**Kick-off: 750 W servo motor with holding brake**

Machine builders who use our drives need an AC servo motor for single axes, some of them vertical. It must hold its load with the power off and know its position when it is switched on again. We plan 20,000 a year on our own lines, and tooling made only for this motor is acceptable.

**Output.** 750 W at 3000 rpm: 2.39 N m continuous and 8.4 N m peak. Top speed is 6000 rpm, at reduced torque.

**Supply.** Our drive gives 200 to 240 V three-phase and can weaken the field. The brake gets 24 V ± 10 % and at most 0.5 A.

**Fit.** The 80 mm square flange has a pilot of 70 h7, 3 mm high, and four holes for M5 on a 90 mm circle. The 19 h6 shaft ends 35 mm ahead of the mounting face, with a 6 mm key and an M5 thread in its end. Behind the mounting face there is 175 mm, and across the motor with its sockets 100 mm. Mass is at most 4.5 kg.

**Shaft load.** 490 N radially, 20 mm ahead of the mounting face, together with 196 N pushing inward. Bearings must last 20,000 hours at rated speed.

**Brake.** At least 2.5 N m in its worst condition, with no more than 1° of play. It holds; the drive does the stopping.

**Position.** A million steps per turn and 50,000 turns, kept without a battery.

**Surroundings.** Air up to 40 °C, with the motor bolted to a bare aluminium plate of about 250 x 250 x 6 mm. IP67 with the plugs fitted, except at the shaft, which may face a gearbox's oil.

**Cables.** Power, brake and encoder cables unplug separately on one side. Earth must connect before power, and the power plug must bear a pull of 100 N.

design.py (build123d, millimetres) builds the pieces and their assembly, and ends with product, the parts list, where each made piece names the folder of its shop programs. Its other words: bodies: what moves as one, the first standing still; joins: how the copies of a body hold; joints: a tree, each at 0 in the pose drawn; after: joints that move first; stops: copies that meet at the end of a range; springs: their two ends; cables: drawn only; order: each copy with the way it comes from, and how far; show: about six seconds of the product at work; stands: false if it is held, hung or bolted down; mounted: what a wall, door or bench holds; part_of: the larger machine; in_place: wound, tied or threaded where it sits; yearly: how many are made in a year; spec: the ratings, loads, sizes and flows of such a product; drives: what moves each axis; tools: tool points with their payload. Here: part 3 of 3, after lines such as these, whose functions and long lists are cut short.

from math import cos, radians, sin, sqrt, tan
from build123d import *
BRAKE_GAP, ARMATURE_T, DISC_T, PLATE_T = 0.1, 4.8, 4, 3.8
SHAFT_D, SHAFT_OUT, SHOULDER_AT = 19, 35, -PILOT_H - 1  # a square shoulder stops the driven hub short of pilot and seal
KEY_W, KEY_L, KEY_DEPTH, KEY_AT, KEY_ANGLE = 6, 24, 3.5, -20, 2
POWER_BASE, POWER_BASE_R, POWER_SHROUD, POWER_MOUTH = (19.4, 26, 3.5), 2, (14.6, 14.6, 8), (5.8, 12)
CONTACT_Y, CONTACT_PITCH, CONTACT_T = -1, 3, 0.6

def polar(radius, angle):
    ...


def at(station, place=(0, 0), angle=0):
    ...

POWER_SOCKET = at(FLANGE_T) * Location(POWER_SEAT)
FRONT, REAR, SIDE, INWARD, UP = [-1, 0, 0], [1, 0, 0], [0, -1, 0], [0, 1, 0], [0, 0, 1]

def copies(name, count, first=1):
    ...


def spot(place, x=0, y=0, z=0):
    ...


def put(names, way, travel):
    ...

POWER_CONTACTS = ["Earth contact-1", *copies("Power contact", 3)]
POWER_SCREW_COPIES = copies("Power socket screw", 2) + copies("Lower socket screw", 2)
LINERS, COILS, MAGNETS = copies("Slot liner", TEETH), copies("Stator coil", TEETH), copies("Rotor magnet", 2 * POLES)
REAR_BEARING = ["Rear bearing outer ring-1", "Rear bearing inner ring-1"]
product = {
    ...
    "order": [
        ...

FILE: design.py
        {"group": "stator", "steps": [
            {"put": ["@stator core"]},
            put(LINERS, REAR, 50),
            put("Coil former-1", FRONT, 15),
            put("Coil former-2", REAR, 15),
            {"put": COILS, "in_place": "wound"},
            put("Stator body-1", REAR, 80),  # hot, in a fixture that clocks the core by its notches and the body by its flats
            put("Frame dowel-1", FRONT, 15),
            put("Frame dowel-2", REAR, 15),
            # The receptacle's leads go in through the window and are laid from the open rear end; the ring is soldered to them and the coils at once
            put("Power receptacle-1", SIDE, 15),
            put("Connection ring-1", REAR, 15),
            {"put": ["Potting-1"], "in_place": "poured"}]},
        put("@stator", REAR, 140),
        {"group": "brake coil", "steps": [{"put": ["Brake bobbin-1"]}, {"put": ["Brake coil-1"], "in_place": "wound"}]},
        {"group": "brake", "steps": [
            {"put": ["Brake magnet body-1"]},
            put("@brake coil", FRONT, 25),
            put("Brake receptacle-1", SIDE, 15),
            put(copies("Brake spring", 6), FRONT, 20),
            put(copies("Brake spacer", 3), FRONT, 15),
            put("Armature-1", FRONT, 15),
            put("Friction disc-1", FRONT, 15),  # a toothed mandrel holds it central until the springs clamp it
            put("Fixed plate-1", FRONT, 15),
            put(copies("Plate screw", 3), FRONT, 25)]},
        # The closed brake is turned onto the hub's teeth by hand force, before anything is pressed or covers it
        put("@brake", REAR, 65),
        put(REAR_BEARING, REAR, 30),  # pressed by its inner ring, with the shaft's tip on the anvil
        {"group": "rear end", "steps": [
            {"put": ["Brake housing-1"]},
            put("Wave washer-1", FRONT, 55),
            {"put": ["Bearing O-ring-1"], "in_place": "opened"},
            put("O-ring-2", FRONT, 15),
            put("O-ring-3", REAR, 15)]},
        put("@rear end", REAR, 70),  # a sliding fit on bearing and brake; two guide studs in the brake's threads line up its holes
        put(copies("Brake screw", 3), REAR, 30),
        put(copies("Tie washer", 4), REAR, 25),
        put(copies("Tie screw", 4), REAR, 145),
        put("Encoder carrier-1", REAR, 20),
        put("Encoder hub-1", REAR, 15),
        put("Hub screw-1", REAR, 15),
        put("Counter magnet-1", REAR, 10),
        put("Code disc-1", REAR, 10),  # trued by its track to 0.005 on the turning shaft, then its glue is cured by light
        {"group": "encoder", "steps": [
            {"put": ["Encoder board-1"]},
            put(copies("Optical sensor", 2), FRONT, 10),
            put(["Turn counter-1", "Board connector-1"], REAR, 10)]},
        put("@encoder", REAR, 15),
        put(copies("Board screw", 3), REAR, 25),  # then the rotor is locked with direct current, and its offset stored
        {"group": "cover", "steps": [
            {"put": ["End cover-1"]},
            put("Socket O-ring-1", SIDE, 20),
            put("Encoder socket-1", SIDE, 25),
            {"put": ["Socket nut-1"], "path": [[0, 12, 0], [-30, 0, 0]]}]},
        put("@cover", REAR, 30),
        put(copies("Cover screw", 4), REAR, 40),
        put("Earth lug-1", SIDE, 10),
        put("Lock washer-1", SIDE, 10),
        put("Earth screw-1", SIDE, 15),
        put("Socket gasket-1", SIDE, 10),
        # Both sockets plug into their receptacles as they go on; they come from the mould with their contacts in them
        {"group": "power socket", "steps": [{"put": ["Power socket-1"]}, put(POWER_CONTACTS, INWARD, 15)]},
        put("@power socket", SIDE, 15),
        put(POWER_SCREW_COPIES, SIDE, 15),
        {"group": "brake socket", "steps": [{"put": ["Brake socket-1"]}, put(copies("Brake contact", 2), INWARD, 15)]},
        put("Socket O-ring-2", SIDE, 10),
        put("@brake socket", SIDE, 20),
        put("Socket plate-1", SIDE, 15),
        put(copies("Socket plate screw", 2), SIDE, 15),
        put("Oil seal-1", FRONT, 45),  # over a sleeve that covers the key seat and the shoulder
        put("Output key-1", [0, *polar(1, 90 + KEY_ANGLE)], 15),
        put("Rating label-1", UP, 10),
    ],
    "show": [
        {"move": {"brake release": BRAKE_GAP}, "seconds": 0.4},
        {"move": {"disc float": BRAKE_GAP / 2}, "seconds": 0.2},
        {"move": {"shaft": 90}, "seconds": 0.7},
        {"move": {"shaft": -90}, "seconds": 1},
        {"move": {"shaft": 1080}, "seconds": 3.2},
        {"move": {"disc float": 0}, "seconds": 0.2},
        {"move": {"brake release": 0}, "seconds": 0.4},
    ],
    "part_of": "machine axis",
    "spec": {
        "grams": 3900,
        "size": [190, None, 80],
        "volts": 200,
        "watts": 750,
        "ip": 67,  # with its three plugs fitted, and not at the shaft
        "mates": [["Front flange-1", "PCD 90"], ["Shaft-1", "M5"]],
        "loads": [{"on": "Shaft-1", "newtons": 490, "way": [0, 0, -1], "at": spot(at(KEY_AT))},
                  {"on": "Shaft-1", "newtons": 196, "way": REAR, "at": spot(at(-SHAFT_OUT))},
                  {"joint": "shaft", "newton_metres": 8.4},
                  {"on": "Power socket-1", "newtons": 100, "way": SIDE, "at": spot(POWER_SOCKET, 0, CONTACT_Y, POWER_SHROUD[2])}],
    },
    "stands": False,
    "mounted": ["Front flange-1"],
}
